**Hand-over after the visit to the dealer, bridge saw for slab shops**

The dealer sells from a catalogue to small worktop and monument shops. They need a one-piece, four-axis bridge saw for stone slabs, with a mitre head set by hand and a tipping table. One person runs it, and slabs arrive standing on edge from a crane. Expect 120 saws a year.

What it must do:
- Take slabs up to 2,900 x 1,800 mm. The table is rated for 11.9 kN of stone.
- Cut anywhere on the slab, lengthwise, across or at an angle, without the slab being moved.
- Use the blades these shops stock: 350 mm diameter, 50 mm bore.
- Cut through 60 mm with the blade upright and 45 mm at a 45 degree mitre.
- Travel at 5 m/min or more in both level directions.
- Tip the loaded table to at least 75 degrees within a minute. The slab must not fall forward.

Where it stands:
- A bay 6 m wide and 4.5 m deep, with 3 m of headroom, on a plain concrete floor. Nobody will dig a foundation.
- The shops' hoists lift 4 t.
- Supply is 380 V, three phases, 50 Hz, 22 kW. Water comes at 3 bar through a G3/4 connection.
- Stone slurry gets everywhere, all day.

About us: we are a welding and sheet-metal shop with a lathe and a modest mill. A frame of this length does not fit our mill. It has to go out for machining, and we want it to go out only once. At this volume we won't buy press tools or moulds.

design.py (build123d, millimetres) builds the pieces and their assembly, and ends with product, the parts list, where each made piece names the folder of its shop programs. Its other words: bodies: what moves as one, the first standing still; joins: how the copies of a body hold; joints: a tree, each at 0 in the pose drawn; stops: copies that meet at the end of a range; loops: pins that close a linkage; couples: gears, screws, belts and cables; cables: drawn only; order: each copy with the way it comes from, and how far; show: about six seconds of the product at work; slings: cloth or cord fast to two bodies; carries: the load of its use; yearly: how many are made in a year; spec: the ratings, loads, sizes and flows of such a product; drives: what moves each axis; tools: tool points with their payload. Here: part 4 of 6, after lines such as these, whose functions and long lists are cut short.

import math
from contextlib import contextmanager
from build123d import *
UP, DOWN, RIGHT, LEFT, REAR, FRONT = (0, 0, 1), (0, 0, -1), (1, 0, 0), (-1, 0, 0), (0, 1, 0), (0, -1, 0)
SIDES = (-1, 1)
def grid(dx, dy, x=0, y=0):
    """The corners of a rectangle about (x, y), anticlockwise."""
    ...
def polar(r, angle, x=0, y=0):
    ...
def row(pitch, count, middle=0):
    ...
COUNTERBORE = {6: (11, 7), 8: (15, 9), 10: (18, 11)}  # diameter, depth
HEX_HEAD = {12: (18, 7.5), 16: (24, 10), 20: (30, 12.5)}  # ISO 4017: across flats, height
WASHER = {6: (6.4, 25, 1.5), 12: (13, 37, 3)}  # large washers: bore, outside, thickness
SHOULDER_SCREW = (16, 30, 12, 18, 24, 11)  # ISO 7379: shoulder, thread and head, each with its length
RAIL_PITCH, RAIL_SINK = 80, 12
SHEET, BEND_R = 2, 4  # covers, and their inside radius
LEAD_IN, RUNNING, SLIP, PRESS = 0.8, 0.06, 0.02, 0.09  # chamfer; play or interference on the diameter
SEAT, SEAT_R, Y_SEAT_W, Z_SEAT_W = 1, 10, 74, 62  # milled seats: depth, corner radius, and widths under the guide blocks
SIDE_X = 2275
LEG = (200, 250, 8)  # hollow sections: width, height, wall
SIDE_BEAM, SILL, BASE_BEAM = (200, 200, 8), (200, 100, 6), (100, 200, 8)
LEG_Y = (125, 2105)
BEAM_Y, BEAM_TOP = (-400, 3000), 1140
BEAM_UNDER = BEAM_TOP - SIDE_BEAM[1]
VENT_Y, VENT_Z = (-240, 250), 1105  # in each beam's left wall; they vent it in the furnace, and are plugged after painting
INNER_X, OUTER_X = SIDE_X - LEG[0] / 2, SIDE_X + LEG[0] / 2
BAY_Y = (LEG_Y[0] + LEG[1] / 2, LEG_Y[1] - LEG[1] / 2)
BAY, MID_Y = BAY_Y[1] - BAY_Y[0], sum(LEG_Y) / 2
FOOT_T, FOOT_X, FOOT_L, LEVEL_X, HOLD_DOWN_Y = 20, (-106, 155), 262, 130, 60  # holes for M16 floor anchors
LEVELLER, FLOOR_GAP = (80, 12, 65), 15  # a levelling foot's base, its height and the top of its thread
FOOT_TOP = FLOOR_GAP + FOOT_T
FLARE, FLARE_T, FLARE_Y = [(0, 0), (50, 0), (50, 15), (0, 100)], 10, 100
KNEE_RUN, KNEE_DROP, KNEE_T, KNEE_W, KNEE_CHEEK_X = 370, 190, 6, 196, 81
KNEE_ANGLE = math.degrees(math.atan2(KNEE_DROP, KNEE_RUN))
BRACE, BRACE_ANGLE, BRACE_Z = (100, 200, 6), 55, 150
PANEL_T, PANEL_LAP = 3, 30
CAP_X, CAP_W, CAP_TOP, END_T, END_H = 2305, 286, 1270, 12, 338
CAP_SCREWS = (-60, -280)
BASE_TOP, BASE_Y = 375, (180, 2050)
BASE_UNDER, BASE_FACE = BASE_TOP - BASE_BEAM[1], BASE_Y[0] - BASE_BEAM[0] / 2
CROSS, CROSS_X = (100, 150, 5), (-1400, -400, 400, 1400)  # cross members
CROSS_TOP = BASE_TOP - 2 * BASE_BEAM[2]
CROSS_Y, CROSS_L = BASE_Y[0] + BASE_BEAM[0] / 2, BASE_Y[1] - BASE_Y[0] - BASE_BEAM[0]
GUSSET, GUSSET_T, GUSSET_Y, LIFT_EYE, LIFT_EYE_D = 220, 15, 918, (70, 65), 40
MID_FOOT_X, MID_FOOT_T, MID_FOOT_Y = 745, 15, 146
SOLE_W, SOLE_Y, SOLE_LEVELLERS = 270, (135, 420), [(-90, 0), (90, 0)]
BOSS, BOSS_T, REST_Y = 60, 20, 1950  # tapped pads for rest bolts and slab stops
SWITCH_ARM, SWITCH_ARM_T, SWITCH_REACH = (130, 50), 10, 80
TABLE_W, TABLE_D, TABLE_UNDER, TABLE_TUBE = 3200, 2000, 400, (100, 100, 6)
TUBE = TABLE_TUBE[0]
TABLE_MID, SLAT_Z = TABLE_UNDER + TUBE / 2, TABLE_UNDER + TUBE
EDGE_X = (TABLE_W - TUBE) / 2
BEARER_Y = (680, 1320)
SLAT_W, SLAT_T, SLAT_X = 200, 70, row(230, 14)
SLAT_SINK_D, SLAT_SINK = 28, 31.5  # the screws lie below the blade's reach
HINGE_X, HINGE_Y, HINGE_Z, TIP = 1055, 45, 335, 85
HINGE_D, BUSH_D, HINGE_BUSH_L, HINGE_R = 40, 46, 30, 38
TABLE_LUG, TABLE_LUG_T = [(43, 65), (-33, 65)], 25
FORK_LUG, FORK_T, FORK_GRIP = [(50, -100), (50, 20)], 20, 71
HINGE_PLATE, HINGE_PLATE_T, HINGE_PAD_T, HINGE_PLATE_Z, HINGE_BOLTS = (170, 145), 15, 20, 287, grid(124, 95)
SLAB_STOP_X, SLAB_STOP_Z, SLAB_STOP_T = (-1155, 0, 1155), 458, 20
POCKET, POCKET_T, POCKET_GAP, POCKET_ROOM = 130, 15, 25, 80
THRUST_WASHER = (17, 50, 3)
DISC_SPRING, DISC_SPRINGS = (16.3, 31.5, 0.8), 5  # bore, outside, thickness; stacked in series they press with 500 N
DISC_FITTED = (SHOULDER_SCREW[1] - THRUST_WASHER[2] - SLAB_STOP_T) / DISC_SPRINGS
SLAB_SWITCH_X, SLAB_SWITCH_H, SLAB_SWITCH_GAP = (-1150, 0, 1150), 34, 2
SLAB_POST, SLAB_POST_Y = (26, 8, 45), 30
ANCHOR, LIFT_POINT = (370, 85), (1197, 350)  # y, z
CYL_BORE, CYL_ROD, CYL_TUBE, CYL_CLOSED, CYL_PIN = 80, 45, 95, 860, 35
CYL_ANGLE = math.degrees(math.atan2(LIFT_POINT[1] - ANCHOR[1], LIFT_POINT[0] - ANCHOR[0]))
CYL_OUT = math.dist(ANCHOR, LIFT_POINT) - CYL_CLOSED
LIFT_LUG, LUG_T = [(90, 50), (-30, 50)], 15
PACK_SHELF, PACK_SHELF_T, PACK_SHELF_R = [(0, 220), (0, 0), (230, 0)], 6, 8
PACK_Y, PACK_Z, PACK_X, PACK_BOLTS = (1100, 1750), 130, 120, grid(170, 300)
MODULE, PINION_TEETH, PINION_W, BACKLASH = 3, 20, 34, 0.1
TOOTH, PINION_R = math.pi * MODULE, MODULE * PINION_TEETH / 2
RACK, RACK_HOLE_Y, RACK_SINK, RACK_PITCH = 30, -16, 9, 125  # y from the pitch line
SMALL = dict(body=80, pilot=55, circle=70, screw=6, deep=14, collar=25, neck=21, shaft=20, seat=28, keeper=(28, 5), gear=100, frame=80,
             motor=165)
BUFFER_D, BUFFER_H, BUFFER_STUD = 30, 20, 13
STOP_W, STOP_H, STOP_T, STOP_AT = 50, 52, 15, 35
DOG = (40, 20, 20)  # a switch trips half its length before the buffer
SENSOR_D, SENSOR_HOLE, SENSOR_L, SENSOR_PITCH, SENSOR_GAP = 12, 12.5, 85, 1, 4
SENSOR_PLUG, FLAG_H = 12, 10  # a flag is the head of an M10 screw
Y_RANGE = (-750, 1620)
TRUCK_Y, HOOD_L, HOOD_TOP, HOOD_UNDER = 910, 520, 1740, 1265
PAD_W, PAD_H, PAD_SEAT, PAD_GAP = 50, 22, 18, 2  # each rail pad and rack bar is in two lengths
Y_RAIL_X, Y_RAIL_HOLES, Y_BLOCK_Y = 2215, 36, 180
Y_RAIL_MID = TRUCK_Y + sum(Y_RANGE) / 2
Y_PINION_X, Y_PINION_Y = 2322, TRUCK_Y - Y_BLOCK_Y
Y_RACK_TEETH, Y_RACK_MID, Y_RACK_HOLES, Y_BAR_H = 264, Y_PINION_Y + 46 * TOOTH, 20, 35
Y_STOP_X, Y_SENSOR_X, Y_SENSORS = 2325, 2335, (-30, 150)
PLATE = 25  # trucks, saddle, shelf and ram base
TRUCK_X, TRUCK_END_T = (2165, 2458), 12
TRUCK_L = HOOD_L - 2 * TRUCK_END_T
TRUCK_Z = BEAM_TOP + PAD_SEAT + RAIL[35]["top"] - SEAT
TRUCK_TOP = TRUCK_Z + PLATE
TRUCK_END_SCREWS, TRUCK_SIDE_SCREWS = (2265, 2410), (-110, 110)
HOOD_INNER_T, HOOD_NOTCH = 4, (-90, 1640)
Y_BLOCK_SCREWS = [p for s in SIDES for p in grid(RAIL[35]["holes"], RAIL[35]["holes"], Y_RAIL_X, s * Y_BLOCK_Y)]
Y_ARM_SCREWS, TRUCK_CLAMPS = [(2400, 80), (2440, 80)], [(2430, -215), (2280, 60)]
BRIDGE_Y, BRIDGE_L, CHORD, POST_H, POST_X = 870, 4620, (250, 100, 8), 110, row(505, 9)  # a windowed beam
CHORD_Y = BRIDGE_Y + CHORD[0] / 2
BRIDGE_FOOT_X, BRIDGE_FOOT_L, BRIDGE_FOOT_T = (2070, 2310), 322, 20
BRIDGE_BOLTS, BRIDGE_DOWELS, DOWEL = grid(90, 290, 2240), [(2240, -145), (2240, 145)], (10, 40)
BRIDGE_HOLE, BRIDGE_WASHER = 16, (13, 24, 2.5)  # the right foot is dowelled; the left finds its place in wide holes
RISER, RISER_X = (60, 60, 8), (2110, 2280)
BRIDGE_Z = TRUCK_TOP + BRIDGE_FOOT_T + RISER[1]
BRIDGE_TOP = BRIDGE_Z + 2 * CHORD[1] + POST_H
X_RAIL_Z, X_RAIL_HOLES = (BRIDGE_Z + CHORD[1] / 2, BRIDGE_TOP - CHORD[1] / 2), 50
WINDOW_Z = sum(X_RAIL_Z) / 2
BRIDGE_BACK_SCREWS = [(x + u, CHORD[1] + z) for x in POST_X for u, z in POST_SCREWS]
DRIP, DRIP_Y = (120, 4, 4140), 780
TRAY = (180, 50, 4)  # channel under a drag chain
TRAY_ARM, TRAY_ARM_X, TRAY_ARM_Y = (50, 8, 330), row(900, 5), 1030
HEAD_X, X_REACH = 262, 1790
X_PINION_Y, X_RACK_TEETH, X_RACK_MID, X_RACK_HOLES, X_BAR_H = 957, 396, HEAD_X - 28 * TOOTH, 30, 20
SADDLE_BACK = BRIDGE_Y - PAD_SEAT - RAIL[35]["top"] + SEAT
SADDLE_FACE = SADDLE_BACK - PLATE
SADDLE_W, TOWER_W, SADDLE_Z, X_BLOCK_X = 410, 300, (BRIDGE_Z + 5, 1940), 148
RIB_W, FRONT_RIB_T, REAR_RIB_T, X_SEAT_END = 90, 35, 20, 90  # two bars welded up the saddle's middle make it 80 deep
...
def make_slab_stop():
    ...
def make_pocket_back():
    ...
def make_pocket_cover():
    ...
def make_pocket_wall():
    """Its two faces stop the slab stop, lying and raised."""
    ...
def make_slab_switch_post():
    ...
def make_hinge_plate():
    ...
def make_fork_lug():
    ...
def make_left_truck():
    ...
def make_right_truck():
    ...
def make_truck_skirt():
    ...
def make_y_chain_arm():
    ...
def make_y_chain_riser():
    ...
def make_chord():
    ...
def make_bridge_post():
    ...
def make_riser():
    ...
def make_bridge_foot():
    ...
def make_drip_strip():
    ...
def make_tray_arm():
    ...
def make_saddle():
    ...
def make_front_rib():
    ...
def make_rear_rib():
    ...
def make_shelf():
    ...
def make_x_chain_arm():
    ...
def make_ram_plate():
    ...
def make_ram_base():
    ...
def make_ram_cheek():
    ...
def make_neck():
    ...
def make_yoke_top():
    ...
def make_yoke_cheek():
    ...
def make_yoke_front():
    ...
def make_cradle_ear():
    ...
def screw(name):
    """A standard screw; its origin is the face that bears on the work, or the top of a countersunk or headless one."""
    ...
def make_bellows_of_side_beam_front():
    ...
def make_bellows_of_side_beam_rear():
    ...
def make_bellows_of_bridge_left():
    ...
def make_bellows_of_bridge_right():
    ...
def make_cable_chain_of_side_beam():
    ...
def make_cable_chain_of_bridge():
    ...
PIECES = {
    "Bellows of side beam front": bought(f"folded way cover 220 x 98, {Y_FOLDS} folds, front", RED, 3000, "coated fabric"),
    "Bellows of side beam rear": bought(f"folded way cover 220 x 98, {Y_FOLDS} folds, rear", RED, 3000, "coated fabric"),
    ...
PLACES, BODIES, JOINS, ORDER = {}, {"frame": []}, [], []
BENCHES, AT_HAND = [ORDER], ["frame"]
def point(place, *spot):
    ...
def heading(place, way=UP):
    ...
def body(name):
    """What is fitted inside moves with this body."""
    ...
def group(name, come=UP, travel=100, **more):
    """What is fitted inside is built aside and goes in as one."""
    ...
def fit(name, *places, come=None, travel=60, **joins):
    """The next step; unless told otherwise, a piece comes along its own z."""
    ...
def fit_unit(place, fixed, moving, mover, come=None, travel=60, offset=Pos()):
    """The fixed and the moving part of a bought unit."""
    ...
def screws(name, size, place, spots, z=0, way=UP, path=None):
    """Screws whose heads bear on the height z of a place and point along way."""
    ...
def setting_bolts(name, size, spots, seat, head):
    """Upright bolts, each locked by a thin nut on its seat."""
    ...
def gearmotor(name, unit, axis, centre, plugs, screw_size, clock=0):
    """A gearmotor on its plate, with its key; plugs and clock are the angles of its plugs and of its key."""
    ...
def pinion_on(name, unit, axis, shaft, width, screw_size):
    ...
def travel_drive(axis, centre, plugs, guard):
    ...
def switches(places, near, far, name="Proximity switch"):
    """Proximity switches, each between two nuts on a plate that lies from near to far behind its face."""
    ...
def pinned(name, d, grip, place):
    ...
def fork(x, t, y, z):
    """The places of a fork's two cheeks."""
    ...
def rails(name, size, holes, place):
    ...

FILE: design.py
def racks(name, holes, place):
    fit(name, place)
    screws("Rack screw", "ISO4762 M8x35", place, [(x, RACK_HOLE_Y) for x in row(RACK_PITCH, holes)], RACK - RACK_SINK)


HANDS, ENDS = {-1: "left", 1: "right"}, {-1: "front", 1: "rear"}
SERVOS = {}  # the place of each axis's servo
SOLES = {x: (at(x, sum(SOLE_Y) / 2, FLOOR_GAP), at(x, BASE_Y[1], FLOOR_GAP, turn=90)) for x in about(2 * MID_FOOT_X)}
Y_RAIL_Z, X_RAIL_Y = BEAM_TOP + PAD_SEAT, BRIDGE_Y - PAD_SEAT
Y_RACKS = {s: at(s * (Y_PINION_X - PINION_R), Y_RACK_MID, BEAM_TOP, turn=-90 * s) for s in SIDES}
X_RACK = at(X_RACK_MID, X_PINION_Y - PINION_R, BRIDGE_TOP)
Y_STOPS = {s: [at(s * Y_STOP_X, TRUCK_Y + reach + e * (HOOD_L / 2 + BUFFER_H), BEAM_TOP + STOP_AT, (0, -e, 0)) for e,
               reach in zip(SIDES, Y_RANGE)] for s in SIDES}
X_STOPS = [at(s * (X_REACH + CARRIAGE_HALF + BUFFER_H), BRIDGE_Y - STOP_AT, WINDOW_Z, (-s, 0, 0), -90 * s) for s in SIDES]
Y_SWITCH_Z, X_SWITCH_Z = (top + DOG[2] + SENSOR_GAP for top in (BEAM_TOP, BRIDGE_TOP))
Y_SWITCHES = {lane: at(s * Y_SENSOR_X, TRUCK_Y + Y_SENSORS[k], Y_SWITCH_Z) for lane, s,
              k in (("squaring", -1, 0), ("front limit", 1, 0), ("rear limit", 1, 1))}
X_SWITCHES = [at(HEAD_X + s * X_SENSOR_X, X_SENSOR_Y, X_SWITCH_Z) for s in SIDES]
Z_SWITCHES = [at(HEAD_X + s * Z_SENSOR_X, RAM_BACK + FLAG_H + SENSOR_GAP, Z_SENSOR_Z, REAR) for s in SIDES]
C_SWITCH = at(HEAD_X + HOME_SWITCH[0], HEAD_Y + HOME_SWITCH[1], YOKE_TOP + FLAG_H + SENSOR_GAP)
POCKETS = [at(x, -POCKET_T, SLAB_STOP_Z, FRONT) for x in SLAB_STOP_X]
SLAB_SWITCHES = [at(x, SLAB_SWITCH_GAP - POCKET_T - THRUST_WASHER[2], SLAT_Z + SLAB_SWITCH_H, REAR) for x in SLAB_SWITCH_X]
CYLINDERS = {s: Pos(s * MID_FOOT_X, *ANCHOR) * Rot(CYL_ANGLE - 90, 0, 0) for s in SIDES}
PACK = at(OUTER_X + PACK_X, sum(PACK_Y) / 2, PACK_Z + PACK_SHELF_T)
WATER_VALVE = at(SIDE_X, WATER_VALVE_Y, BASE_TOP)
SWITCHBOARD = at(BOARD_X, *CABINET_MID, RIGHT)
FACE_X = CABINET_X[1] + FACE_T
DOORS = {e: at(FACE_X + DOOR_OFF, CABINET_MID[0] + e * (DOOR_GAP + DOOR[0] / 2), CABINET_MID[1], RIGHT) for e in SIDES}
LOCKS = {e: {f"{ENDS[e]} {height} lock": door * at(-e * LOCKS_AT[0], s * LOCKS_AT[1], SHEET, turn=90 - 90 * s)
             for s, height in zip(SIDES, ("lower", "upper"))} for e, door in DOORS.items()}
DOOR_PIVOTS = {e: at(FACE_X + DOOR_AXIS[1], CABINET_MID[0] + e * DOOR_AXIS[0], CABINET_MID[1]) for e in SIDES}
EARTHS = {"board": SWITCHBOARD * Pos(*BOARD_EARTH), "cabinet": at(*CABINET_EARTH, BASE_TOP + SHEET, turn=180),
          "frame": at(*FRAME_EARTH, BASE_TOP, turn=-90),
          **{ENDS[e]: door * at(e * DOOR_EARTH[0], DOOR_EARTH[1], 0, DOWN, 180) for e, door in DOORS.items()}}
Y_CHAIN = at(Y_CHAIN_X, Y_CHAIN_LOOP, Y_TRAY_Z + CHAIN_H / 2 + Y_CHAIN_R, RIGHT)
X_CHAIN = at(X_CHAIN_LOOP, X_CHAIN_Y, X_TRAY_Z + CHAIN_H / 2 + X_CHAIN_R, FRONT)
SAW = at(HEAD_X, MOTOR_FACE, ARBOR_Z, FRONT)
NOZZLES = [SAW * Pos(x, MANIFOLD_Y) for x in NOZZLE_X]
TAP = at(*point(SAW, MANIFOLD_X[0], MANIFOLD_Y, -MANIFOLD[1] / 2), LEFT)
SPRING = Pos(HEAD_X + CRADLE_W / 2 - YOKE_T - SHOULDER_SCREW[1] / 2, PIVOT_Y + SPRING_TOP[0],
             PIVOT_Z + SPRING_TOP[1]) * Rot(SPRING_ANGLE + 90, 0, 0)
LASER = at(HEAD_X + LASER_AT[0], BLADE_Y, ARBOR_Z + LASER_AT[1])
MITRE_SWITCH = at(HEAD_X + MITRE_STOP_X, PIVOT_Y - MITRE_STOP_Y, PIVOT_Z - STOP_EDGE - SENSOR_GAP, DOWN)
CHEEK_BOX = at(HEAD_X + YOKE_W / 2, PIVOT_Y + CHEEK_PORT[0], PIVOT_Z + CHEEK_PORT[1], RIGHT, 90)
ARM = at(SIDE_X, ARM_Y, ARM_Z, turn=ARM_SWING)
POST_TOP = ARM * at(0, -ARM_REACH, PENDANT_Z - ARM_Z, turn=PENDANT_YAW)
CASE = POST_TOP * at(POST_ASIDE, 0, PENDANT[1] / 2, FRONT)
CASE_FACE = CASE * Pos(0, 0, PROFILE[1] / 2 + SHEET)


def earth_point(name, metal):
    """A stud that carries nothing but its earth wire."""
    stud = EARTHS[name]
    fit("Earth stud", stud, travel=20, weld=metal)
    fit("Earth lug", stud * Pos(0, 0, STUD_FLANGE[1]), travel=20)
    fit("Earth nut", stud * Pos(0, 0, STUD_FLANGE[1] + EARTH_LUG_T), travel=20)

def weld_base():
    beams = fit("Base beam", *[at(-INNER_X, y, BASE_TOP - BASE_BEAM[1] / 2, RIGHT) for y in BASE_Y])
    for x in CROSS_X:
        member = fit("Cross member", at(x, CROSS_Y, CROSS_TOP - CROSS[1] / 2, REAR), come=UP, travel=200, weld=beams)
        fit("Tapped boss", at(x, REST_Y, CROSS_TOP), weld=member)
    fit("Switch arm", at(CROSS_X[-1], BEARER_Y[1], CROSS_TOP), weld=member)
    fit("Hinge pad", *[at(s * HINGE_X, BASE_FACE, HINGE_PLATE_Z, FRONT) for s in SIDES], weld=beams[:1])
    for x, (front_sole, rear_sole) in SOLES.items():
        foot = fit("Middle foot", at(x, MID_FOOT_Y + MID_FOOT_T, FOOT_TOP, FRONT), come=DOWN, weld=beams[:1])
        cheeks = fit("Anchor cheek", *fork(x, LUG_T, *ANCHOR), come=DOWN, travel=200, weld=beams[:1] + foot)
        fit("Sole plate", front_sole, come=DOWN, weld=foot + cheeks)
        post = fit("Rear post", at(x, BASE_Y[1], FOOT_TOP), come=DOWN, weld=beams[1:])
        fit("Sole plate", rear_sole, come=DOWN, weld=post)
    return beams


def weld_side_frame(s, base_beams):
    x, out, legs = s * SIDE_X, (s, 0, 0), []
    for e, y, base_beam in zip(SIDES, LEG_Y, base_beams):
        leg = fit("Pendant leg" if s > e else "Leg", at(x, y, FOOT_TOP), come=out, weld=[base_beam])
        foot = fit("Foot plate", at(x, y, FLOOR_GAP, turn=90 - 90 * s), come=DOWN, weld=leg)
        fit("Foot flare", *[at(s * OUTER_X, v, FOOT_TOP, (0, -s, 0)) for v in about(2 * FLARE_Y, y)], come=out, travel=100, weld=leg + foot)
        fit("Lifting gusset", at(s * INNER_X, MID_Y + e * GUSSET_Y, BASE_TOP, (0, s, 0)), come=(0, e, 0), travel=250,
            weld=[*leg, base_beam])
        legs += leg
    sill = fit("Cabinet sill" if s > 0 else "Sill", at(x, BAY_Y[0], BASE_TOP - SILL[1] / 2, REAR), come=out, travel=250, weld=legs)
    beam = fit("Side beam", at(x, BEAM_Y[0], BEAM_TOP - SIDE_BEAM[1] / 2, REAR), come=UP, weld=legs)
    fit("Rear brace", at(x, LEG_Y[1] + LEG[1] / 2, BRACE_Z, (0, *polar(1, BRACE_ANGLE)), -90), come=out, travel=250, weld=beam + legs[1:])
    cheeks = fit("Knee cheek", *[at(u, 0, BEAM_UNDER, RIGHT) for u in about(2 * KNEE_CHEEK_X, x)], come=FRONT, travel=450,
                 weld=beam + legs[:1])
    fit("Knee plate", Pos(x, -KNEE_RUN, BEAM_UNDER) * Rot(-KNEE_ANGLE, 0, 0), come=out, travel=250, weld=cheeks)
    if s < 0:
        fit("Recessed panel", at(x, MID_Y, BASE_TOP, RIGHT), come=out, travel=150, weld=legs + sill + beam)
    else:
        fit("Flush panel", at(INNER_X, MID_Y, BASE_TOP, LEFT), come=UP, travel=850, weld=legs + sill + beam)
        fit("Pack shelf", at(OUTER_X, sum(PACK_Y) / 2, PACK_Z, FRONT), come=out, weld=sill)
        brackets = fit("Y tray bracket", *[at(OUTER_X, y, Y_TRAY_Z - TRAY[2] + TRAY[1] / 2) for y in TRAY_BRACKET_Y], come=out, weld=beam)
        fit("Y chain tray", at(Y_CHAIN_X, Y_TRAY_Y[0], Y_TRAY_Z, turn=90), come=out, weld=brackets)
    for e, y in zip(SIDES, BEAM_Y):
        fit("End plate", at(s * CAP_X, y, CAP_TOP, (0, e, 0)), weld=beam)
    fit("Y rail pad", *[at(s * Y_RAIL_X, y, BEAM_TOP, turn=-90 * s) for y in about(Y_RAIL_HOLES * RAIL_PITCH / 2, Y_RAIL_MID)], weld=beam)
    fit("Y rack bar", *[Y_RACKS[s] * Pos(u, 0) for u in about(Y_RACK_HOLES * RACK_PITCH / 2)], weld=beam)
    fit("Buffer post", *Y_STOPS[s], come=UP, weld=beam)
    dogs = [at(s * Y_SENSOR_X, TRUCK_Y + y + reach, BEAM_TOP) for y, reach in zip(Y_SENSORS, Y_RANGE)]
    fit("Limit dog", *(dogs if s > 0 else dogs[:1]), weld=beam)


def fit_levelling_feet():
    spots = [(s * (SIDE_X + LEVEL_X), y) for s in SIDES for y in LEG_Y]
    spots += [point(sole, *spot)[:2] for pair in SOLES.values() for sole in pair for spot in SOLE_LEVELLERS]
    fit("Levelling foot", *[at(*spot) for spot in spots], come=DOWN, travel=100)
    fit("Levelling nut", *[at(*spot, FOOT_TOP) for spot in spots])


def fit_side_beam(s):
    fit("Vent plug", *[at(s * SIDE_X - SIDE_BEAM[0] / 2, y, VENT_Z, LEFT) for y in VENT_Y], travel=20)
    rails("Y rail", 35, Y_RAIL_HOLES, at(s * Y_RAIL_X, Y_RAIL_MID, Y_RAIL_Z, turn=90))
    racks("Y rack", Y_RACK_HOLES, Y_RACKS[s] * Pos(0, 0, Y_BAR_H))
    for y in about(2 * Y_BLOCK_Y, TRUCK_Y)[::-1]:
        fit_on = [[0, BEAM_Y[0] / 2 - y, 0], [0, 0, 150]]
        with body("bridge"):
            fit("Guide block", at(s * Y_RAIL_X, y, Y_RAIL_Z, turn=90), come=fit_on, travel=None)
    for place in Y_STOPS[s]:
        fit("Buffer", place, travel=20)


def fit_table():
    setting_bolts("Rest", "ISO4017 M16x40", [(x, REST_Y) for x in CROSS_X], CROSS_TOP + BOSS_T, TABLE_UNDER - HEX_HEAD[16][1])
    gap = TABLE_UNDER - SENSOR_GAP - CROSS_TOP
    switches([at(CROSS_X[-1] + SWITCH_REACH, BEARER_Y[1], TABLE_UNDER - SENSOR_GAP, DOWN)], gap - SWITCH_ARM_T, gap)
    for s in SIDES:
        seat = at(s * HINGE_X, BASE_FACE - HINGE_PAD_T, HINGE_PLATE_Z, FRONT)
        with group(f"{HANDS[s]} hinge fork", FRONT):
            fit("Fork lug", *fork(s * HINGE_X, FORK_T, HINGE_Y, HINGE_Z), come=FRONT, weld=fit("Hinge plate", seat))
        screws("Hinge bolt", "ISO4762 M12x30", seat, HINGE_BOLTS, HINGE_PLATE_T)
        with body(f"{HANDS[s]} barrel"):
            fit_unit(CYLINDERS[s], "Cylinder barrel", "Cylinder rod", f"{HANDS[s]} rod", UP, 400, Pos(0, 0, CYL_OUT))
        pinned("Cylinder", CYL_PIN, FORK_GRIP, fork(s * MID_FOOT_X, LUG_T, *ANCHOR)[0])
    with body("table"), group("table", UP, 300):
        front, rear = (fit(f"Table {end} tube", at(-TABLE_W / 2, y, TABLE_MID, RIGHT)) for end,
                       y in (("front", TUBE / 2), ("rear", TABLE_D - TUBE / 2)))
        stringers = fit("Stringer", *[at(x, TUBE, TABLE_MID, REAR) for x in (-EDGE_X, -MID_FOOT_X, MID_FOOT_X, EDGE_X)], come=UP,
                        travel=150, weld=front + rear)
        fit("Middle bearer", *[at(TUBE / 2 - MID_FOOT_X, y, TABLE_MID, RIGHT) for y in BEARER_Y], come=UP, travel=150, weld=stringers[1:3])
        for pocket in POCKETS:
            back = fit("Pocket back", pocket * Pos(0, 0, -POCKET_T), weld=front)
            fit("Pocket cover", pocket * Pos(0, 0, POCKET_GAP), weld=fit("Pocket wall", pocket, weld=back))
        fit("Slab switch post", *[at(x, SLAB_POST_Y, SLAT_Z) for x in SLAB_SWITCH_X], weld=front)
        for s, (inner, outer) in zip(SIDES, (stringers[1::-1], stringers[2:])):
            fit("Outer bearer", *[at(s * (MID_FOOT_X + TUBE / 2), y, TABLE_MID, (s, 0, 0)) for y in BEARER_Y], come=UP, travel=150,
                weld=[inner, outer])
            for y, edge in ((TUBE / 2, front), (TABLE_D - TUBE / 2, rear)):
                fit("Tube cap", at(s * TABLE_W / 2, y, TABLE_MID, (s, 0, 0)), weld=edge)
            fit("Lift lug", *fork(s * MID_FOOT_X, LUG_T, *LIFT_POINT), come=DOWN, weld=[inner])
            eye = fit("Table lug", at(s * HINGE_X - TABLE_LUG_T / 2, HINGE_Y, HINGE_Z, RIGHT), come=DOWN, weld=front)
            fit("Hinge bush", at(s * HINGE_X - HINGE_BUSH_L / 2, HINGE_Y, HINGE_Z, RIGHT), press=eye)
    for s in SIDES:
        pinned("Hinge", HINGE_D, FORK_GRIP, fork(s * HINGE_X, FORK_T, HINGE_Y, HINGE_Z)[0])
    with body("table"):
        for s in SIDES:
            pinned("Cylinder", CYL_PIN, FORK_GRIP, fork(s * MID_FOOT_X, LUG_T, *LIFT_POINT)[0])
        fit("Thrust washer", *POCKETS, come=RIGHT, travel=POCKET)
        for k, pocket in enumerate(POCKETS, 1):
            with body(f"slab stop {k}"):
                fit("Slab stop", pocket * Pos(0, 0, THRUST_WASHER[2]), come=RIGHT, travel=POCKET)
        for k in range(DISC_SPRINGS):
            spring = at(0, 0, THRUST_WASHER[2] + SLAB_STOP_T + (k + 0.5) * DISC_FITTED, DOWN if k % 2 else UP)
            fit("Spring washer", *[pocket * spring for pocket in POCKETS], come=FRONT)
        fit("Shoulder screw", *POCKETS)
        near = SLAB_POST_Y - SLAB_SWITCHES[0].position.Y
        switches(SLAB_SWITCHES, near, near + SLAB_POST[1], "Slab switch")
        fit("Slat", *[at(x, TABLE_D / 2, SLAT_Z) for x in SLAT_X])
        spots, floor = [(x, y) for x in SLAT_X for y in about(TABLE_D - TUBE, TABLE_D / 2)], SLAT_Z + SLAT_T - SLAT_SINK
        fit("Slat washer", *[at(x, y, floor) for x, y in spots])
        screws("Slat screw", "ISO4762 M6x50", at(), spots, floor + WASHER[6][2])


def fit_truck(s):
    deck, own = at(0, TRUCK_Y, TRUCK_Z), lambda spots: [(s * x, *rest) for x, *rest in spots]
    with group(f"{HANDS[s]} truck", UP, 150):
        fit(f"{HANDS[s].title()} truck", at(s * SIDE_X, TRUCK_Y, TRUCK_Z))
        SERVOS[HANDS[s]] = travel_drive(HANDS[s], (s * Y_PINION_X, Y_PINION_Y, TRUCK_TOP), 90 - 90 * s, -90 * s)
        switches([p for p in Y_SWITCHES.values() if s * p.position.X > 0], TRUCK_Z - Y_SWITCH_Z, TRUCK_TOP - Y_SWITCH_Z)
        for e in SIDES:
            end = at(s * SIDE_X, TRUCK_Y + e * TRUCK_L / 2, TRUCK_Z, (0, e, 0))
            fit("Truck end" if s != e else "Mirrored truck end", end)
            screws("Truck end screw", "ISO10642 M8x25", end, [(s * e * (SIDE_X - x), PLATE / 2) for x in TRUCK_END_SCREWS], TRUCK_END_T)
        if s > 0:
            with group("chain arm", DOWN, 100):
                arm = fit("Y chain arm", at(SIDE_X, TRUCK_Y, TRUCK_Z - ARM_T))
                fit("Y chain riser", at(Y_CHAIN_X, Y_CHAIN_ENDS[1] - LINK / 2, TRUCK_Z + CHAIN_RISER[1] - CHAIN_RISER[2], DOWN),
                    come=UP, weld=arm)
            screws("Chain arm screw", "ISO4762 M8x35", deck, Y_ARM_SCREWS, PLATE)
    screws("Y block screw", "ISO4762 M8x25", deck, own(Y_BLOCK_SCREWS), PLATE - COUNTERBORE[8][1])
    fit("Truck skirt", at(s * (TRUCK_X[0] - PANEL_T / 2), TRUCK_Y, TRUCK_Z, RIGHT), come=(-s, 0, 0))
    screws("Cover screw", "ISO7380 M6x12", deck, own([(TRUCK_X[0] - PANEL_T, y) for y in TRUCK_SIDE_SCREWS]), PLATE / 2, (-s, 0, 0))


def fit_bridge():
    with group("bridge beam", UP, 400):
        lower = fit("Chord", at(-BRIDGE_L / 2, CHORD_Y, X_RAIL_Z[0], RIGHT))
        posts = fit("Bridge post", *[at(x, CHORD_Y, BRIDGE_Z + CHORD[1], turn=90) for x in POST_X], weld=lower)
        upper = fit("Chord", at(-BRIDGE_L / 2, CHORD_Y, X_RAIL_Z[1], RIGHT), come=UP, weld=posts)
        for s, post, stop in zip(SIDES, (posts[0], posts[-1]), X_STOPS):
            risers = fit("Riser", *[at(s * x, BRIDGE_Y + 2 * CHORD[2], BRIDGE_Z - RISER[1] / 2, REAR) for x in RISER_X], come=DOWN,
                         weld=lower)
            fit("Bridge foot", at(s * SIDE_X, CHORD_Y, TRUCK_TOP, turn=90 - 90 * s), come=DOWN, weld=risers)
            fit("Buffer post", stop, come=FRONT, weld=[post])
            fit("Limit dog", at(s * (X_REACH + X_SENSOR_X), X_SENSOR_Y, BRIDGE_TOP, turn=90), weld=upper)
        for z, chord in zip(X_RAIL_Z, (lower, upper)):
            fit("X rail pad", *[at(x, BRIDGE_Y, z, FRONT) for x in about(X_RAIL_HOLES * RAIL_PITCH / 2)], weld=chord)
        fit("X rack bar", *[X_RACK * Pos(x, 0) for x in about(X_RACK_HOLES * RACK_PITCH / 2)], weld=upper)
        fit("Drip strip", at(0, DRIP_Y, BRIDGE_Z), come=DOWN, travel=100, weld=lower)
        arms = fit("Tray arm", *[at(x, TRAY_ARM_Y, BRIDGE_Z) for x in TRAY_ARM_X], come=DOWN, travel=100, weld=lower)
        fit("X chain tray", at(X_TRAY_X[0], X_CHAIN_Y, X_TRAY_Z), weld=arms)
        for z in X_RAIL_Z:
            rails("X rail", 35, X_RAIL_HOLES, at(0, X_RAIL_Y, z, FRONT))
        racks("X rack", X_RACK_HOLES, X_RACK * Pos(0, 0, X_BAR_H))
        for stop in X_STOPS:
            fit("Buffer", stop, travel=20)
        with body("carriage"):
            for x in about(2 * X_BLOCK_X, HEAD_X):
                fit("Guide block", *[at(x, X_RAIL_Y, z, FRONT) for z in X_RAIL_Z], come=RIGHT, travel=BRIDGE_L / 2)
    feet = at(0, CHORD_Y, TRUCK_TOP + BRIDGE_FOOT_T)
    fit("Bridge dowel", *[feet * Pos(*spot, -DOWEL[1]) for spot in BRIDGE_DOWELS], press=["Right truck-1"])
    bolts = [(s * x, y) for s in SIDES for x, y in BRIDGE_BOLTS]
    fit("Bridge washer", *[feet * Pos(*spot) for spot in bolts])
    screws("Bridge bolt", "ISO4762 M12x45", feet, bolts, BRIDGE_WASHER[2])


def fit_saddle():
    back = at(HEAD_X, SADDLE_BACK, 0, FRONT)
    with group("saddle", FRONT):
        saddle = fit("Saddle", at(HEAD_X, SADDLE_BACK, BRIDGE_Z, FRONT))
        fit("Front rib", at(HEAD_X, SADDLE_FACE, NUT_BRACKET_MID, FRONT), weld=saddle)
        fit("Rear rib", at(HEAD_X, SADDLE_BACK + REAR_RIB_T, NUT_BRACKET_MID, FRONT), come=REAR, weld=saddle)
        fit("Z guide block", *[at(x, RAM_BACK - SEAT, z, REAR, 90) for x in about(2 * Z_RAIL_X, HEAD_X) for z in Z_BLOCK_Z], come=FRONT)
        screws("Z block screw", "ISO4762 M8x30", back, Z_BLOCK_SCREWS, way=DOWN)
        switches(Z_SWITCHES, *(y - Z_SWITCHES[0].position.Y for y in (SADDLE_FACE, SADDLE_BACK)))
    screws("X block screw", "ISO4762 M8x35", back, X_BLOCK_SCREWS, PLATE)


def fit_ram():
    back, axis, spindle = at(HEAD_X, RAM_BACK, 0, FRONT), at(HEAD_X, HEAD_Y), at(HEAD_X, SCREW_Y)
    with group("ram", UP, 700):
        wall = fit("Ram plate", at(HEAD_X, RAM_BACK, RAM_Z, FRONT))
        wall += fit("Ram base", axis * Pos(0, 0, RAM_Z), come=FRONT, weld=wall)
        for s in SIDES:
            fit("Ram cheek", at(HEAD_X + s * (RAM_W + RAM_CHEEK_T) / 2, HEAD_Y, RAM_Z, RIGHT), come=(s, 0, 0), weld=wall)
        for x in about(2 * Z_RAIL_X, HEAD_X):
            rails("Z rail", 30, Z_RAIL_HOLES, at(x, RAM_BACK - SEAT, Z_RAIL_MID, REAR, 90))
        screws("Switch flag", "ISO4762 M10x16", back, Z_FLAGS, way=DOWN)
        bearing = axis * Pos(0, 0, SLEW_TOP - SLEW_H)
        fit_unit(bearing, "Slew outer ring", "Slew inner ring", "yoke", DOWN)
        screws("Slew bearing screw", "ISO4762 M8x30", bearing, SLEW_OUTER, SLEW_SINK, DOWN)
        with body("yoke"):
            fit("Swivel gear", axis * Pos(0, 0, SLEW_TOP), travel=850)
            screws("Swivel gear screw", "ISO4762 M8x70", axis, SLEW_INNER[::2], SLEW_TOP + GEAR_H - GEAR_WELL[1])
        switches([C_SWITCH], *(z - C_SWITCH.position.Z for z in (RAM_Z, RAM_Z + PLATE)))
        with group("swivel drive", UP, 800):
            fit("C drive mount", axis * Pos(C_CENTRES, 0, C_DRIVE_Z - MOUNT_T))
            SERVOS["C"], shaft = gearmotor("Swivel", SMALL, "C", point(axis, C_CENTRES, 0, C_DRIVE_Z), -90, "ISO4762 M6x25",
                                           180 / PINION_TEETH)
            pinion_on("Swivel pinion", SMALL, "C", shaft, C_PINION_W, "ISO10642 M6x16")
        screws("Drive mount screw", "ISO4762 M8x25", back, MOUNT_SCREWS[:2], COUNTERBORE[8][1], DOWN)
    with body("carriage"):
        nut = spindle * Pos(0, 0, NUT_BRACKET_Z + NUT_BRACKET[1])
        with group("nut bracket", FRONT, 350):
            fit("Nut bracket", spindle * Pos(0, 0, NUT_BRACKET_Z))
            fit("Buffer", nut * at(0, Z_BUFFER_Y))
            fit("Buffer", nut * at(0, Z_BUFFER_Y, -NUT_BRACKET[1], DOWN))
        screws("Nut bracket bolt", "ISO4762 M10x100", at(HEAD_X, SADDLE_BACK + REAR_RIB_T, NUT_BRACKET_MID, REAR), NUT_BRACKET_BOLTS)
    journal = spindle * Pos(0, 0, SUPPORT_Z)
    with body("carriage"):
        fit_unit(nut, "Ball nut", "Ball screw", "Z output", UP, 650, nut.inverse() * journal)
        screws("Ball nut screw", "ISO4762 M8x25", nut, NUT_BOLTS, NUT_FLANGE_T)
    fit_unit(journal, "Screw support", "Support bearing", "Z output", UP, 200)
    screws("Support screw", "ISO4762 M10x70", back, SUPPORT_SCREWS, RAM_T - SEAT + SUPPORT_GRIP)
    with body("Z output"):
        fit("Lock nut", journal * Pos(0, 0, SUPPORT[2] + 1), travel=200)
        fit("Small key", journal * key_place(SMALL["shaft"], JOURNAL_L + DRIVE_END_L / 2), travel=20)
        fit("Coupling", spindle * Pos(0, 0, COUPLING_Z), travel=200)
    with group("lift drive", UP, 150):
        fit("Z drive mount", spindle * Pos(0, 0, Z_DRIVE_Z - MOUNT_T))
        SERVOS["Z"], _ = gearmotor("Lift", SMALL, "Z", point(spindle, 0, 0, Z_DRIVE_Z), -90, "ISO4762 M6x25")
    screws("Drive mount screw", "ISO4762 M8x25", back, MOUNT_SCREWS[2:], COUNTERBORE[8][1], DOWN)
    with body("Z output"):
        screws("Coupling set screw", f"ISO4026 M6x{SET_SCREW_L}", spindle,
               [(0, -(SMALL["shaft"] - SLIP) / 2 - SET_SCREW_L, COUPLING_Z + z) for z in COUPLING_SCREWS], way=FRONT)


def fit_shelf():
    top, drive = at(HEAD_X, 0, SHELF_TOP), at(HEAD_X, X_PINION_Y, SHELF_TOP)
    with group("shelf", REAR, 600):
        fit("Shelf", at(HEAD_X, X_PINION_Y, SHELF_Z))
        SERVOS["X"] = travel_drive("X", point(drive, 0, 0, 0), -90, 0)
        switches(X_SWITCHES, SHELF_Z - X_SWITCH_Z, SHELF_TOP - X_SWITCH_Z)
        fit("X chain arm", at(HEAD_X, X_CHAIN_Y, SHELF_Z - ARM_T), come=DOWN)
        screws("Chain arm screw", "ISO4762 M8x35", top, X_ARM_SCREWS)
        for name, spot in (("Sensor box", SENSOR_BOX_AT), ("Oil pump", OILER_AT)):
            fit(name, top * Pos(*spot))
            screws("Fitting screw", "ISO4762 M6x16", top * Pos(*spot), [(0, y) for y in BOX_SCREWS], BOX_FOOT)
        with group("motor cover", UP, 450):
            cover = fit("Motor cover", drive)
            fit("Motor cover lid", drive * Pos(0, 0, MOTOR_COVER_H), weld=cover)
            fit("Cover foot", *[drive * Pos(x, 0) for x in about(2 * COVER_FOOT_X)], come=DOWN, weld=cover)
        screws("Fitting screw", "ISO4762 M6x16", drive, [(x, y) for x in about(2 * COVER_FOOT_X) for y in COVER_FOOT_SCREWS], COVER_FOOT[2])
    screws("Saddle bolt", "ISO4762 M10x45", at(HEAD_X, SADDLE_FACE, 0, FRONT), SHELF_SCREWS)
    for s in SIDES:
        fit(f"{HANDS[s].title()} wing", at(HEAD_X + s * SADDLE_W / 2, SADDLE_BACK, BRIDGE_Z, (s, 0, 0)))
        screws("Wing screw", "ISO10642 M8x20", at(HEAD_X), [(s * CARRIAGE_HALF, y, z) for y, z in WING_SCREWS], way=(s, 0, 0))

def fit_head():
    top, pivot = at(HEAD_X, HEAD_Y, YOKE_TOP), at(HEAD_X, PIVOT_Y, PIVOT_Z, RIGHT)
    sides = {-1: DOWN, 1: UP}
    with body("yoke"):
        fit("Neck", top, come=DOWN)
        with group("yoke", DOWN):
            roof = fit("Yoke top", top * Pos(0, 0, -YOKE_T))
            cheeks = fit("Yoke cheek", *[pivot * Pos(0, 0, x) for x in (-YOKE_W / 2, YOKE_W / 2 - YOKE_T)], come=DOWN, weld=roof)
            fit("Spring boss", pivot * Pos(*SPRING_TOP, YOKE_W / 2 - 2 * YOKE_T), come=DOWN, weld=roof + cheeks[1:])
            screws("Switch flag", "ISO4762 M10x16", top, [HOME_SWITCH])
        screws("Yoke screw", "ISO4762 M8x60", top, SLEW_INNER, -YOKE_T, DOWN)
    with body("head"), group("cradle", FRONT, 550):
        bed = at(HEAD_X, PIVOT_Y, ARBOR_Z + MOTOR_PAD)
        floor = fit("Cradle plate", bed)
        for x in (-CRADLE_W / 2, CRADLE_W / 2 - YOKE_T):
            fit("Pivot bush", pivot * Pos(0, 0, x + 0.5), press=fit("Cradle ear", pivot * Pos(0, 0, x), come=UP, weld=floor))
        fit_unit(SAW, "Saw motor", "Saw arbor", "arbor", [[0, 20, 0], [0, 0, -100]], None)
        screws("Saw motor bolt", "ISO4762 M12x35", bed, CRADLE_BOLTS, CRADLE_T)
        stops, edge = [(-MITRE_STOP_X, s * MITRE_STOP_Y) for s in SIDES], PIVOT_Z - STOP_EDGE - bed.position.Z
        screws("Mitre stop bolt", "ISO4017 M12x30", bed, stops, edge - HEX_HEAD[12][1])
        fit("Mitre stop nut", *[bed * at(*spot, 0, DOWN) for spot in stops])
        switches([MITRE_SWITCH], edge - SENSOR_GAP - CRADLE_T, edge - SENSOR_GAP)
    for s in SIDES:
        with body("yoke"):
            fit("Pivot shim", pivot * at(0, 0, s * CRADLE_W / 2, sides[s]), come=REAR, travel=150)
            fit("Pivot pin", pivot * at(0, 0, s * YOKE_W / 2, sides[-s]), come=(s, 0, 0))
            screws("Pivot screw", "ISO4762 M8x25", pivot, PIVOT_SCREWS, s * (YOKE_W / 2 + PIVOT_FLANGE_T), sides[s])
        with body("head"):
            fit("Clamp shim", pivot * at(*CLAMP, s * CRADLE_W / 2, sides[s]), come=FRONT, travel=120)
            fit("Clamp washer", pivot * at(*CLAMP, s * YOKE_W / 2, sides[s]))
    with body("spring tube"):  # it is filled once it is pinned
        fit_unit(SPRING, "Gas spring tube", "Gas spring rod", "spring rod", FRONT, 200,
                 Pos(0, 0, math.dist(SPRING_TOP, SPRING_FOOT) - SPRING_CLOSED))
    for owner, spot, width in (("head", SPRING_FOOT, CRADLE_W), ("yoke", SPRING_TOP, YOKE_W - 2 * YOKE_T)):
        with body(owner):
            fit("Shoulder screw", pivot * at(*spot, width / 2 - YOKE_T, DOWN))
    with body("yoke"):
        front = at(HEAD_X, PIVOT_Y + CHEEK_Y[0], PIVOT_Z, FRONT)
        fit("Yoke front", front)
        screws("Cover screw", "ISO7380 M6x12", front, [(x, z) for x in about(YOKE_W - YOKE_T) for z in YOKE_FRONT_SCREWS], PANEL_T)
        fit("Mitre scale", pivot * Pos(0, 0, YOKE_W / 2))
        screws("Scale screw", "ISO7380 M4x8", pivot, SCALE_SCREWS, YOKE_W / 2 + SHEET)
        fit("Head sensor box", CHEEK_BOX)
        screws("Cover screw", "ISO7380 M6x12", CHEEK_BOX, [(0, y) for y in BOX_SCREWS], BOX_FOOT)
    with body("head"):
        fit("Clamp lever", pivot * at(*CLAMP, -YOKE_W / 2 - WASHER[12][2], DOWN, 90))
        screws("Clamp bolt", "ISO4017 M12x40", pivot, [CLAMP], YOKE_W / 2 + WASHER[12][2])
        with group("guard back", FRONT, 200):
            fit("Guard back", SAW)
            with group("manifold", REAR, 120):
                fit("Water manifold", SAW)
                fit("Water tap", TAP)
            screws("Manifold screw", "ISO4762 M6x50", SAW, MANIFOLD_SCREWS, -MANIFOLD[1], DOWN)
            fit("Rear nozzle", NOZZLES[1])
            with group("laser", UP):
                fit("Laser arm", at(HEAD_X, MOTOR_FACE, LASER.position.Z))
                fit("Line laser", LASER, come=RIGHT)
                screws("Laser screw", "ISO4762 M6x16", LASER, [(-LASER_ARM_T, 0, z) for z in LASER_SCREWS], way=LEFT)
            screws("Laser screw", "ISO4762 M6x16", SAW, LASER_ARM_SCREWS, -LASER_ARM_T, DOWN)
        screws("Guard bolt", "ISO4762 M10x30", SAW, MOTOR_FACE_BOLTS, GUARD_BACK_T)
    with body("arbor"):
        fit("Arbor key", SAW * key_place(ARBOR, ARBOR_COLLAR_L + INNER_FLANGE_T / 2), travel=20)
        fit("Inner flange", SAW * at(0, 0, BLADE_AT, DOWN), come=FRONT, travel=100)
        for name, z in (("Diamond blade", 0), ("Outer flange", BLADE_T), ("Blade nut", BLADE_T + OUTER_FLANGE_T)):
            fit(name, SAW * Pos(0, 0, BLADE_AT + z))
    with body("head"):
        fit("Front nozzle", NOZZLES[0], travel=120)
        with group("guard", FRONT, 150):
            fit("Guard front", SAW * Pos(0, 0, GUARD_DEPTH), weld=fit("Guard rim", SAW))
            wall = at(*point(SAW, GUARD[0][0], FLAP_Y, FLAP_Z), RIGHT)
            fit("Splash flap", wall)
            fit("Flap strip", wall * Pos(0, 0, FLAP[2]))
            screws("Flap screw", "ISO7380 M5x10", wall, [(x, 0) for x in FLAP_SCREWS], -SHEET, DOWN)
        (spot, way), *others = GUARD_FIXINGS
        fit("Guard knob", SAW * at(*spot, up=way))
        for spot, way in others:
            screws("Cover screw", "ISO7380 M6x12", SAW, [spot], way=way)


def cable_frame(name, place, screw=("Entry screw", "TAPPING 4.2x22")):
    """A cable entry on the outside of a rear wall."""
    fit(name, place, come=REAR)
    outer = max(point(place, 0, 0, z) for z in (0, ENTRY[2]))
    screws(*screw, at(*outer, REAR), ENTRY_SCREWS)


def fit_bellows(name, start, length, tabs, heights, size, owners):
    fit(name, start, come=UP, travel=450)
    for z, way, owner in zip((FRAME_T, length - FRAME_T), (UP, DOWN), owners):
        with body(owner):
            screws(f"Way cover screw M{size}", f"ISO7380 M{size}x{2 * size}", start,
                   [(x, heights[1] - heights[0] + TAB_HOLE) for x in tabs], z, way)


def fit_chain(name, place, r, loop, ends, seats, mover, come):
    fit(name, place, come=come, travel=None)
    for s, end, seat, owner in zip(SIDES, ends, seats, (AT_HAND[-1], mover)):
        with body(owner):
            spots = [(end - loop - LINK / 2, s * r + seat * (CHAIN_H / 2 - CHAIN_BAR), z) for z in about(2 * CHAIN_EAR)]
            screws("Chain end screw", "ISO4762 M4x10", place, spots, way=(0, -seat, 0))


def fit_covers():
    fit_chain("Cable chain of side beam", Y_CHAIN, Y_CHAIN_R, Y_CHAIN_LOOP, Y_CHAIN_ENDS, Y_CHAIN_SEATS, "bridge",
              [[0, 0, TRAY[1]], [300, 0, 0]])
    with body("ram"):
        back = at(HEAD_X, RAM_BACK + PANEL_T, 0, FRONT)
        fit("Column back", back * Pos(0, RAM_TOP), come=REAR)
        screws("Cover screw", "ISO7380 M6x12", back, COLUMN_BACK_SCREWS, way=DOWN)
        cable_frame("Column cable frame", at(*point(back, *RAM_ENTRY), REAR), ("Column entry screw", "ISO4762 M4x20"))
        with group("column", FRONT, 350):
            shell = fit("Column cover", at(HEAD_X, HEAD_Y, RAM_Z))
            fit("Column lid", at(HEAD_X, HEAD_Y, COLUMN_TOP - SHEET), weld=shell)
        for s in SIDES:
            screws("Cover screw", "ISO7380 M6x12", at(HEAD_X), [(s * COLUMN_W / 2, y, z) for y, z in COLUMN_SCREWS], way=(s, 0, 0))
    with body("bridge"):
        rear = BRIDGE_Y + CHORD[0]
        fit("Bridge back", at(0, rear, BRIDGE_Z, REAR), at(0, rear + PANEL_T, BRIDGE_Z, FRONT), come=REAR)
        screws("Cover screw", "ISO7380 M6x12", at(0, rear + PANEL_T, BRIDGE_Z, REAR), BRIDGE_BACK_SCREWS)
        fit_chain("Cable chain of bridge", X_CHAIN, X_CHAIN_R, X_CHAIN_LOOP, X_CHAIN_ENDS, X_CHAIN_SEATS, "carriage",
                  [[-200, 0, 0], [0, 0, 500]])
        for s in SIDES:
            inner, outer = TRUCK_X
            across = lambda x: at(s * x, TRUCK_Y, TRUCK_Z, RIGHT)
            with group(f"{HANDS[s]} hood", UP, 550):
                shell = fit("Hood shell", across((inner + HOOD_INNER_T + outer) / 2))
                fit("Hood outer side", across(outer + SHEET / 2), come=(s, 0, 0), weld=shell)
                fit("Hood inner side", across(inner + HOOD_INNER_T / 2), come=(-s, 0, 0), weld=shell)
            screws("Cover screw", "ISO7380 M6x12", at(s * (outer + SHEET), TRUCK_Y, TRUCK_Z), [(0, y) for y in TRUCK_SIDE_SCREWS],
                   PLATE / 2, (s, 0, 0))
            start, end = sorted((s * inner, HEAD_X + s * CARRIAGE_HALF))
            fit_bellows(f"Bellows of bridge {HANDS[s]}", at(start, X_BELLOWS_Y[0], X_BELLOWS_Z[0], RIGHT), end - start,
                        X_TABS, X_BELLOWS_Z, 4, ("carriage", "bridge")[::s])
    for s in SIDES:
        for e, y in zip(SIDES, BEAM_Y):
            start, end = sorted((y, TRUCK_Y + e * HOOD_L / 2))
            fit_bellows(f"Bellows of side beam {ENDS[e]}", at(s * SIDE_X, start, Y_BELLOWS_Z[0], REAR), end - start,
                        Y_TABS, Y_BELLOWS_Z, 5, ("bridge", "frame")[::e])
            cap = at(s * CAP_X, y, CAP_TOP, (e, 0, 0))
            with group(f"{HANDS[s]} {ENDS[e]} cap", (0, e, 0)):
                fit("Cap side", *[cap * Pos(0, 0, z) for z in about(CAP_W + SHEET)], come=DOWN, travel=400, weld=fit("Cap shell", cap))
            for z, way in zip(about(CAP_W + 2 * SHEET), (DOWN, UP)):
                screws("Cover screw", "ISO7380 M6x12", cap, [(END_T / 2, v) for v in CAP_SCREWS], z, way)


def fit_cabinet():
    fit("Power pack", PACK, come=RIGHT, travel=300)
    screws("Cover screw", "ISO7380 M6x12", PACK, PACK_BOLTS, PACK_SHELF_T)
    earth_point("frame", ["Cabinet sill-1"])
    fit("Water valve", WATER_VALVE)
    screws("Fitting screw", "ISO4762 M6x16", WATER_VALVE, [(0, y) for y in WATER_VALVE_SCREWS], BOX_FOOT)
    for e, y in zip(SIDES, about(LEG[1], LEG_Y[0])):
        fit("Leg grommet", at(SIDE_X, y, LEAD_Z, (0, e, 0)), travel=20)
    with group("cabinet", RIGHT, 500):
        section = lambda y: at(CABINET_X[0], y, BASE_TOP, FRONT)
        shell = fit("Cabinet shell", section(CABINET_MID[0]))
        fit("Board bar", *[SWITCHBOARD * Pos(x, 0, -BOARD_T - BOARD_BAR[1]) for x, _ in BOARD_SCREWS[:2]], travel=400, weld=shell)
        earth_point("cabinet", shell)
        ends = fit("Cabinet front end", section(CABINET_Y[0] + SHEET), weld=shell) + fit("Cabinet rear end", section(CABINET_Y[1]),
                                                                                         come=REAR, weld=shell)
        face = fit("Cabinet face", at(CABINET_X[1], *CABINET_MID, RIGHT), weld=shell + ends)
        fit("Door hinge pin", *[pivot * Pos(0, 0, z) for pivot in DOOR_PIVOTS.values() for z in DOOR_HINGE_Z], come=RIGHT, weld=face)
        fit("Cabinet grommet", at(SIDE_X, CABINET_Y[0], LEAD_Z, FRONT), travel=20, snap=ends[:1])
        for name, z in (("Cable frame", UPPER_ENTRY_Z), ("Lower cable frame", LOWER_ENTRY_Z)):
            cable_frame(name, at(ENTRY_X, CABINET_Y[1] + ENTRY[2], z, FRONT))
    screws("Fitting screw", "ISO4762 M6x16", at(), CABINET_BOLTS, BASE_TOP + SHEET, path=[[0, 0, 60], [CABINET_D, 0, 0]])
    with group("switchboard", RIGHT, 450):
        earth_point("board", fit("Mounting plate", SWITCHBOARD))
        for name, (_, spot) in zip(["Inverter", "Input output unit"] + ["Servo drive"] * len(AMPLIFIER_AT), WALL_UNITS):
            fit(name, SWITCHBOARD * Pos(*spot), travel=200)
        screws("Switchboard screw", "ISO7380 M4x8", SWITCHBOARD, UNIT_SCREWS, UNIT_TAB_T)
        hats = fit("Hat rail", *[SWITCHBOARD * Pos(HAT_X, z) for z in HAT_Z])
        screws("Switchboard screw", "ISO7380 M4x8", SWITCHBOARD, HAT_RAIL_SCREWS, 1)
        for name, (_, k, spots) in MODULES.items():
            fit(name, *[SWITCHBOARD * Pos(x, HAT_Z[k]) for x in spots], travel=130, snap=[hats[k]])
    screws("Fitting screw", "ISO4762 M6x16", SWITCHBOARD, BOARD_SCREWS)
    fit("Filter fan", *[at(x, CABINET_Y[1], z, REAR) for x, z in FANS])
    fit("Isolator", at(ENTRY_X, CABINET_Y[1], ISOLATOR_Z, REAR), travel=100)
    screws("End wall screw", "TAPPING 4.2x22", at(0, CABINET_Y[1], 0, FRONT), END_WALL_SCREWS, -ENTRY[2], DOWN)
    fit("Door seal", at(FACE_X, *CABINET_MID, RIGHT), glue=face)
    for e, door in DOORS.items():
        with body(f"{ENDS[e]} door"), group(f"{ENDS[e]} door", [[0, 0, DOOR_HINGE[1] / 4 + 2], [100, 0, 0]], None,
                                            turn={"at": list(DOOR_PIVOTS[e].position), "axis": [0, 0, e], "angle": DOOR_OPEN}):
            leaf = fit("Cabinet door" if e < 0 else "Mirrored cabinet door", door)
            fit(f"{ENDS[e].title()} hinge socket", *[DOOR_PIVOTS[e] * Pos(0, 0, z) for z in DOOR_HINGE_Z], come=RIGHT, weld=leaf)
            if e > 0:
                lap = fit("Door lap", at(FACE_X + DOOR_OFF + SHEET, *CABINET_MID, DOWN, -90), come=RIGHT, weld=leaf)
                fit("Lap seal", at(FACE_X + 2 * DOOR_OFF + SHEET, CABINET_MID[0] + LAP_SEAL_X, CABINET_MID[1], LEFT), glue=lap)
            earth_point(ENDS[e], leaf)
            fit("Exit filter", door * at(0, LOUVRE_Y, 0, DOWN))
            screws("Exit filter screw", "ISO7380 M4x8", door * Pos(0, LOUVRE_Y), EXIT_FILTER_SCREWS, SHEET)
            for name, lock in LOCKS[e].items():
                fit_unit(lock, "Lock housing", "Lock spindle", name)
                fit("Lock housing nut", lock * Pos(0, 0, -SHEET), come=LEFT)
                with body(name):
                    fit("Lock tongue", lock, come=LEFT)
                    screws("Cover screw", "ISO7380 M6x12", lock, [(0, 0)], -LOCK_GRIP - TONGUE_T, DOWN)


def fit_pendant():
    seat, hinge = at(SIDE_X, 0, BRACKET_Z, FRONT), at(SIDE_X, ARM_Y, ARM_Z - ARM_GRIP / 2)
    with group("arm bracket", FRONT):
        back = fit("Arm bracket", seat)
        fit("Lower lug", hinge, come=FRONT, weld=back)
        fit("Upper lug", hinge * Pos(0, 0, ARM_GRIP - BRACKET_T), come=FRONT, travel=150, weld=back)
    screws("Arm bracket screw", "ISO4762 M8x20", seat, BRACKET_BOLTS, BRACKET_T)
    with body("pendant"), group("arm", FRONT, 150):
        knuckle = fit("Knuckle", ARM)
        arm = fit("Pendant arm", ARM * at(0, -KNUCKLE_NOSE, 0, FRONT, -90), weld=knuckle)
        post = fit("Pendant post", ARM * at(0, -ARM_REACH, turn=90), travel=100, weld=arm)
        fit("Post flange", POST_TOP * Pos(0, 0, -POST_FLANGE_T), weld=post)
        fit("Arm grommet", ARM * at(0, -KNUCKLE_NOSE - LEAD_IN_ARM, -ARM_TUBE[0] / 2, DOWN), travel=20)
        fit("Post grommet", POST_TOP, travel=20)
        span = [size - PROFILE[0] for size in PENDANT]
        side = lambda turn, k: CASE * Rot(0, 0, turn) * at(span[k] / 2, PENDANT_IN[1 - k] / 2, 0, FRONT)
        corners = [CASE * at(x, y, turn=180 + 90 * k) for k, (x, y) in enumerate(grid(*span))]
        fit("Case bottom", side(270, 1), come=UP)
        screws("Case screw", "ISO4762 M6x16", POST_TOP, POST_BOLTS, PROFILE[2], path=[[0, 0, 2 * PROFILE[0]]])
        fit("Arm grommet", POST_TOP * Pos(0, 0, PROFILE[0]), travel=20)
        for s, corner in zip(SIDES, corners):
            fit("Case corner", corner, come=heading(CASE, (s, 0, 0)))
            with group(f"{HANDS[s]} case side"):
                wall = CASE * Rot(0, 0, 90 - 90 * s) * Pos(PENDANT[0] / 2, 0) * Rot(0, 90, 0)
                fit("Case side", side(90 - 90 * s, 0))
                fit("Case handle", wall)
                screws("Case screw", "ISO4762 M6x16", wall, [(0, y) for y in about(HANDLE_SPAN)], -PROFILE[2], DOWN,
                       [heading(wall, (0, 0, -2 * PROFILE[0]))])
        with group("case top"):
            fit("Case top", side(90, 1))
            for way, corner in zip((RIGHT, LEFT), corners[2:]):
                fit("Case corner", corner, come=heading(CASE, way))
        with group("fascia", heading(CASE)):
            screen = CASE_FACE * Pos(*SCREEN_AT)
            fit("Fascia", CASE_FACE * Pos(0, 0, -SHEET))
            fit("Touch glass", screen, glue=fit("Touch panel", screen))  # the panel comes with its glass bonded in
            screws("Fascia screw", "ISO7380 M4x8", screen, SCREEN_SCREWS, -SHEET, DOWN)
            fit("Stop button", CASE_FACE * Pos(*STOP_BUTTON))
            fit("Push button", *[CASE_FACE * Pos(*spot) for spot in BUTTONS])
            fit("Contact block", *[CASE_FACE * Pos(*spot) for spot in (STOP_BUTTON, *BUTTONS)], come=heading(CASE, DOWN))
        screws("Fascia screw", "ISO7380 M4x8", CASE_FACE, FASCIA_SCREWS)
        back = CASE * at(0, 0, -PROFILE[1] / 2, DOWN)
        fit("Case back", back)
        screws("Case back screw", "ISO7380 M4x16", back, BACK_SCREWS, SHEET)
    fit("Arm shim", *[hinge * Pos(0, 0, z) for z in (BRACKET_T, BRACKET_T + EAR_PLAY + KNUCKLE)], come=LEFT, travel=100)
    pinned("Arm", ARM_PIN, ARM_GRIP, hinge)
    with body("pendant"):
        clamp = ARM * at(0, -ARM_CLAMP_R, 0, DOWN, 90)
        fit("Clamp shim", clamp * Pos(0, 0, KNUCKLE / 2), come=LEFT, travel=100)
        fit("Clamp washer", clamp * Pos(0, 0, ARM_GRIP / 2))
        fit("Arm lever", clamp * Pos(0, 0, ARM_GRIP / 2 + WASHER[12][2]))


def fit_all():
    beams = weld_base()
    for s in SIDES:
        weld_side_frame(s, beams)
    fit_levelling_feet()
    for s in SIDES:
        fit_side_beam(s)
    fit_cabinet()
    fit_table()
    with body("bridge"):
        for s in SIDES:
            fit_truck(s)
        fit_bridge()
    with body("carriage"):
        fit_saddle()
        with body("ram"):
            fit_ram()
        fit_shelf()
    fit_head()
    fit_covers()
    fit_pendant()


fit_all()


def copies(name, piece):
    return [place * piece for place in PLACES[name]]


def screw_copies(name):
    return copies(name, screw(PIECES[name]["bought"]))


if __name__ == "__main__":
    assembly = Compound(children=[
        *copies("Bellows of side beam front", make_bellows_of_side_beam_front()),  # Bellows of side beam front
        *copies("Bellows of side beam rear", make_bellows_of_side_beam_rear()),  # Bellows of side beam rear
        *copies("Bellows of bridge left", make_bellows_of_bridge_left()),  # Bellows of bridge left
        *copies("Bellows of bridge right", make_bellows_of_bridge_right()),  # Bellows of bridge right
        *copies("Cable chain of side beam", make_cable_chain_of_side_beam()),  # Cable chain of side beam
        *copies("Cable chain of bridge", make_cable_chain_of_bridge()),  # Cable chain of bridge
        *copies("Foot plate", make_foot_plate()),  # Foot plate
        *copies("Foot flare", make_foot_flare()),  # Foot flare
        *copies("Leg", make_leg()),  # Leg
        *copies("Pendant leg", make_pendant_leg()),  # Pendant leg
        *copies("Side beam", make_side_beam()),  # Side beam
        *copies("Sill", make_sill()),  # Sill
        *copies("Cabinet sill", make_cabinet_sill()),  # Cabinet sill
        *copies("Rear brace", make_rear_brace()),  # Rear brace
        *copies("Knee cheek", make_knee_cheek()),  # Knee cheek
        *copies("Knee plate", make_knee_plate()),  # Knee plate
        *copies("Recessed panel", make_recessed_panel()),  # Recessed panel
        *copies("Flush panel", make_flush_panel()),  # Flush panel
        *copies("Base beam", make_base_beam()),  # Base beam
        *copies("Cross member", make_cross_member()),  # Cross member
        *copies("Lifting gusset", make_lifting_gusset()),  # Lifting gusset
        *copies("Sole plate", make_sole_plate()),  # Sole plate
        *copies("Middle foot", make_middle_foot()),  # Middle foot
        *copies("Anchor cheek", make_anchor_cheek()),  # Anchor cheek
        *copies("Rear post", make_rear_post()),  # Rear post
        *copies("Tapped boss", make_tapped_boss()),  # Tapped boss
        *copies("Switch arm", make_switch_arm()),  # Switch arm
        *copies("Hinge pad", make_hinge_pad()),  # Hinge pad
        *copies("Pack shelf", make_pack_shelf()),  # Pack shelf
        *copies("Y rail pad", make_y_rail_pad()),  # Y rail pad
        *copies("X rail pad", make_x_rail_pad()),  # X rail pad
        *copies("Y rack bar", make_y_rack_bar()),  # Y rack bar
        *copies("X rack bar", make_x_rack_bar()),  # X rack bar
        *copies("Buffer post", make_buffer_post()),  # Buffer post
        *copies("Limit dog", make_limit_dog()),  # Limit dog
        *copies("Y chain tray", make_y_chain_tray()),  # Y chain tray
        *copies("Y tray bracket", make_y_tray_bracket()),  # Y tray bracket
        *copies("X chain tray", make_x_chain_tray()),  # X chain tray
        *copies("Table front tube", make_table_front_tube()),  # Table front tube
        *copies("Table rear tube", make_table_rear_tube()),  # Table rear tube
        *copies("Stringer", make_stringer()),  # Stringer
        *copies("Middle bearer", make_middle_bearer()),  # Middle bearer
        *copies("Outer bearer", make_outer_bearer()),  # Outer bearer
        *copies("Tube cap", make_tube_cap()),  # Tube cap
        *copies("Table lug", make_table_lug()),  # Table lug
        *copies("Lift lug", make_lift_lug()),  # Lift lug
        *copies("Slab stop", make_slab_stop()),  # Slab stop
        *copies("Pocket back", make_pocket_back()),  # Pocket back
        *copies("Pocket wall", make_pocket_wall()),  # Pocket wall
        *copies("Pocket cover", make_pocket_cover()),  # Pocket cover
        *copies("Slab switch post", make_slab_switch_post()),  # Slab switch post
        *copies("Hinge plate", make_hinge_plate()),  # Hinge plate
        *copies("Fork lug", make_fork_lug()),  # Fork lug
        *copies("Left truck", make_left_truck()),  # Left truck
        *copies("Right truck", make_right_truck()),  # Right truck
        *copies("Truck skirt", make_truck_skirt()),  # Truck skirt
        *copies("Y chain arm", make_y_chain_arm()),  # Y chain arm
        *copies("Y chain riser", make_y_chain_riser()),  # Y chain riser
        *copies("Chord", make_chord()),  # Chord
        *copies("Bridge post", make_bridge_post()),  # Bridge post
        *copies("Riser", make_riser()),  # Riser
        *copies("Bridge foot", make_bridge_foot()),  # Bridge foot
        *copies("Drip strip", make_drip_strip()),  # Drip strip
        *copies("Tray arm", make_tray_arm()),  # Tray arm
        *copies("Saddle", make_saddle()),  # Saddle
        *copies("Front rib", make_front_rib()),  # Front rib
        *copies("Rear rib", make_rear_rib()),  # Rear rib
        *copies("Shelf", make_shelf()),  # Shelf
        *copies("X chain arm", make_x_chain_arm()),  # X chain arm
        *copies("Ram plate", make_ram_plate()),  # Ram plate
        *copies("Ram base", make_ram_base()),  # Ram base
        *copies("Ram cheek", make_ram_cheek()),  # Ram cheek
        *copies("Neck", make_neck()),  # Neck
        *copies("Yoke top", make_yoke_top()),  # Yoke top
        *copies("Yoke cheek", make_yoke_cheek()),  # Yoke cheek
        *copies("Yoke front", make_yoke_front()),  # Yoke front
        *copies("Cradle ear", make_cradle_ear()),  # Cradle ear
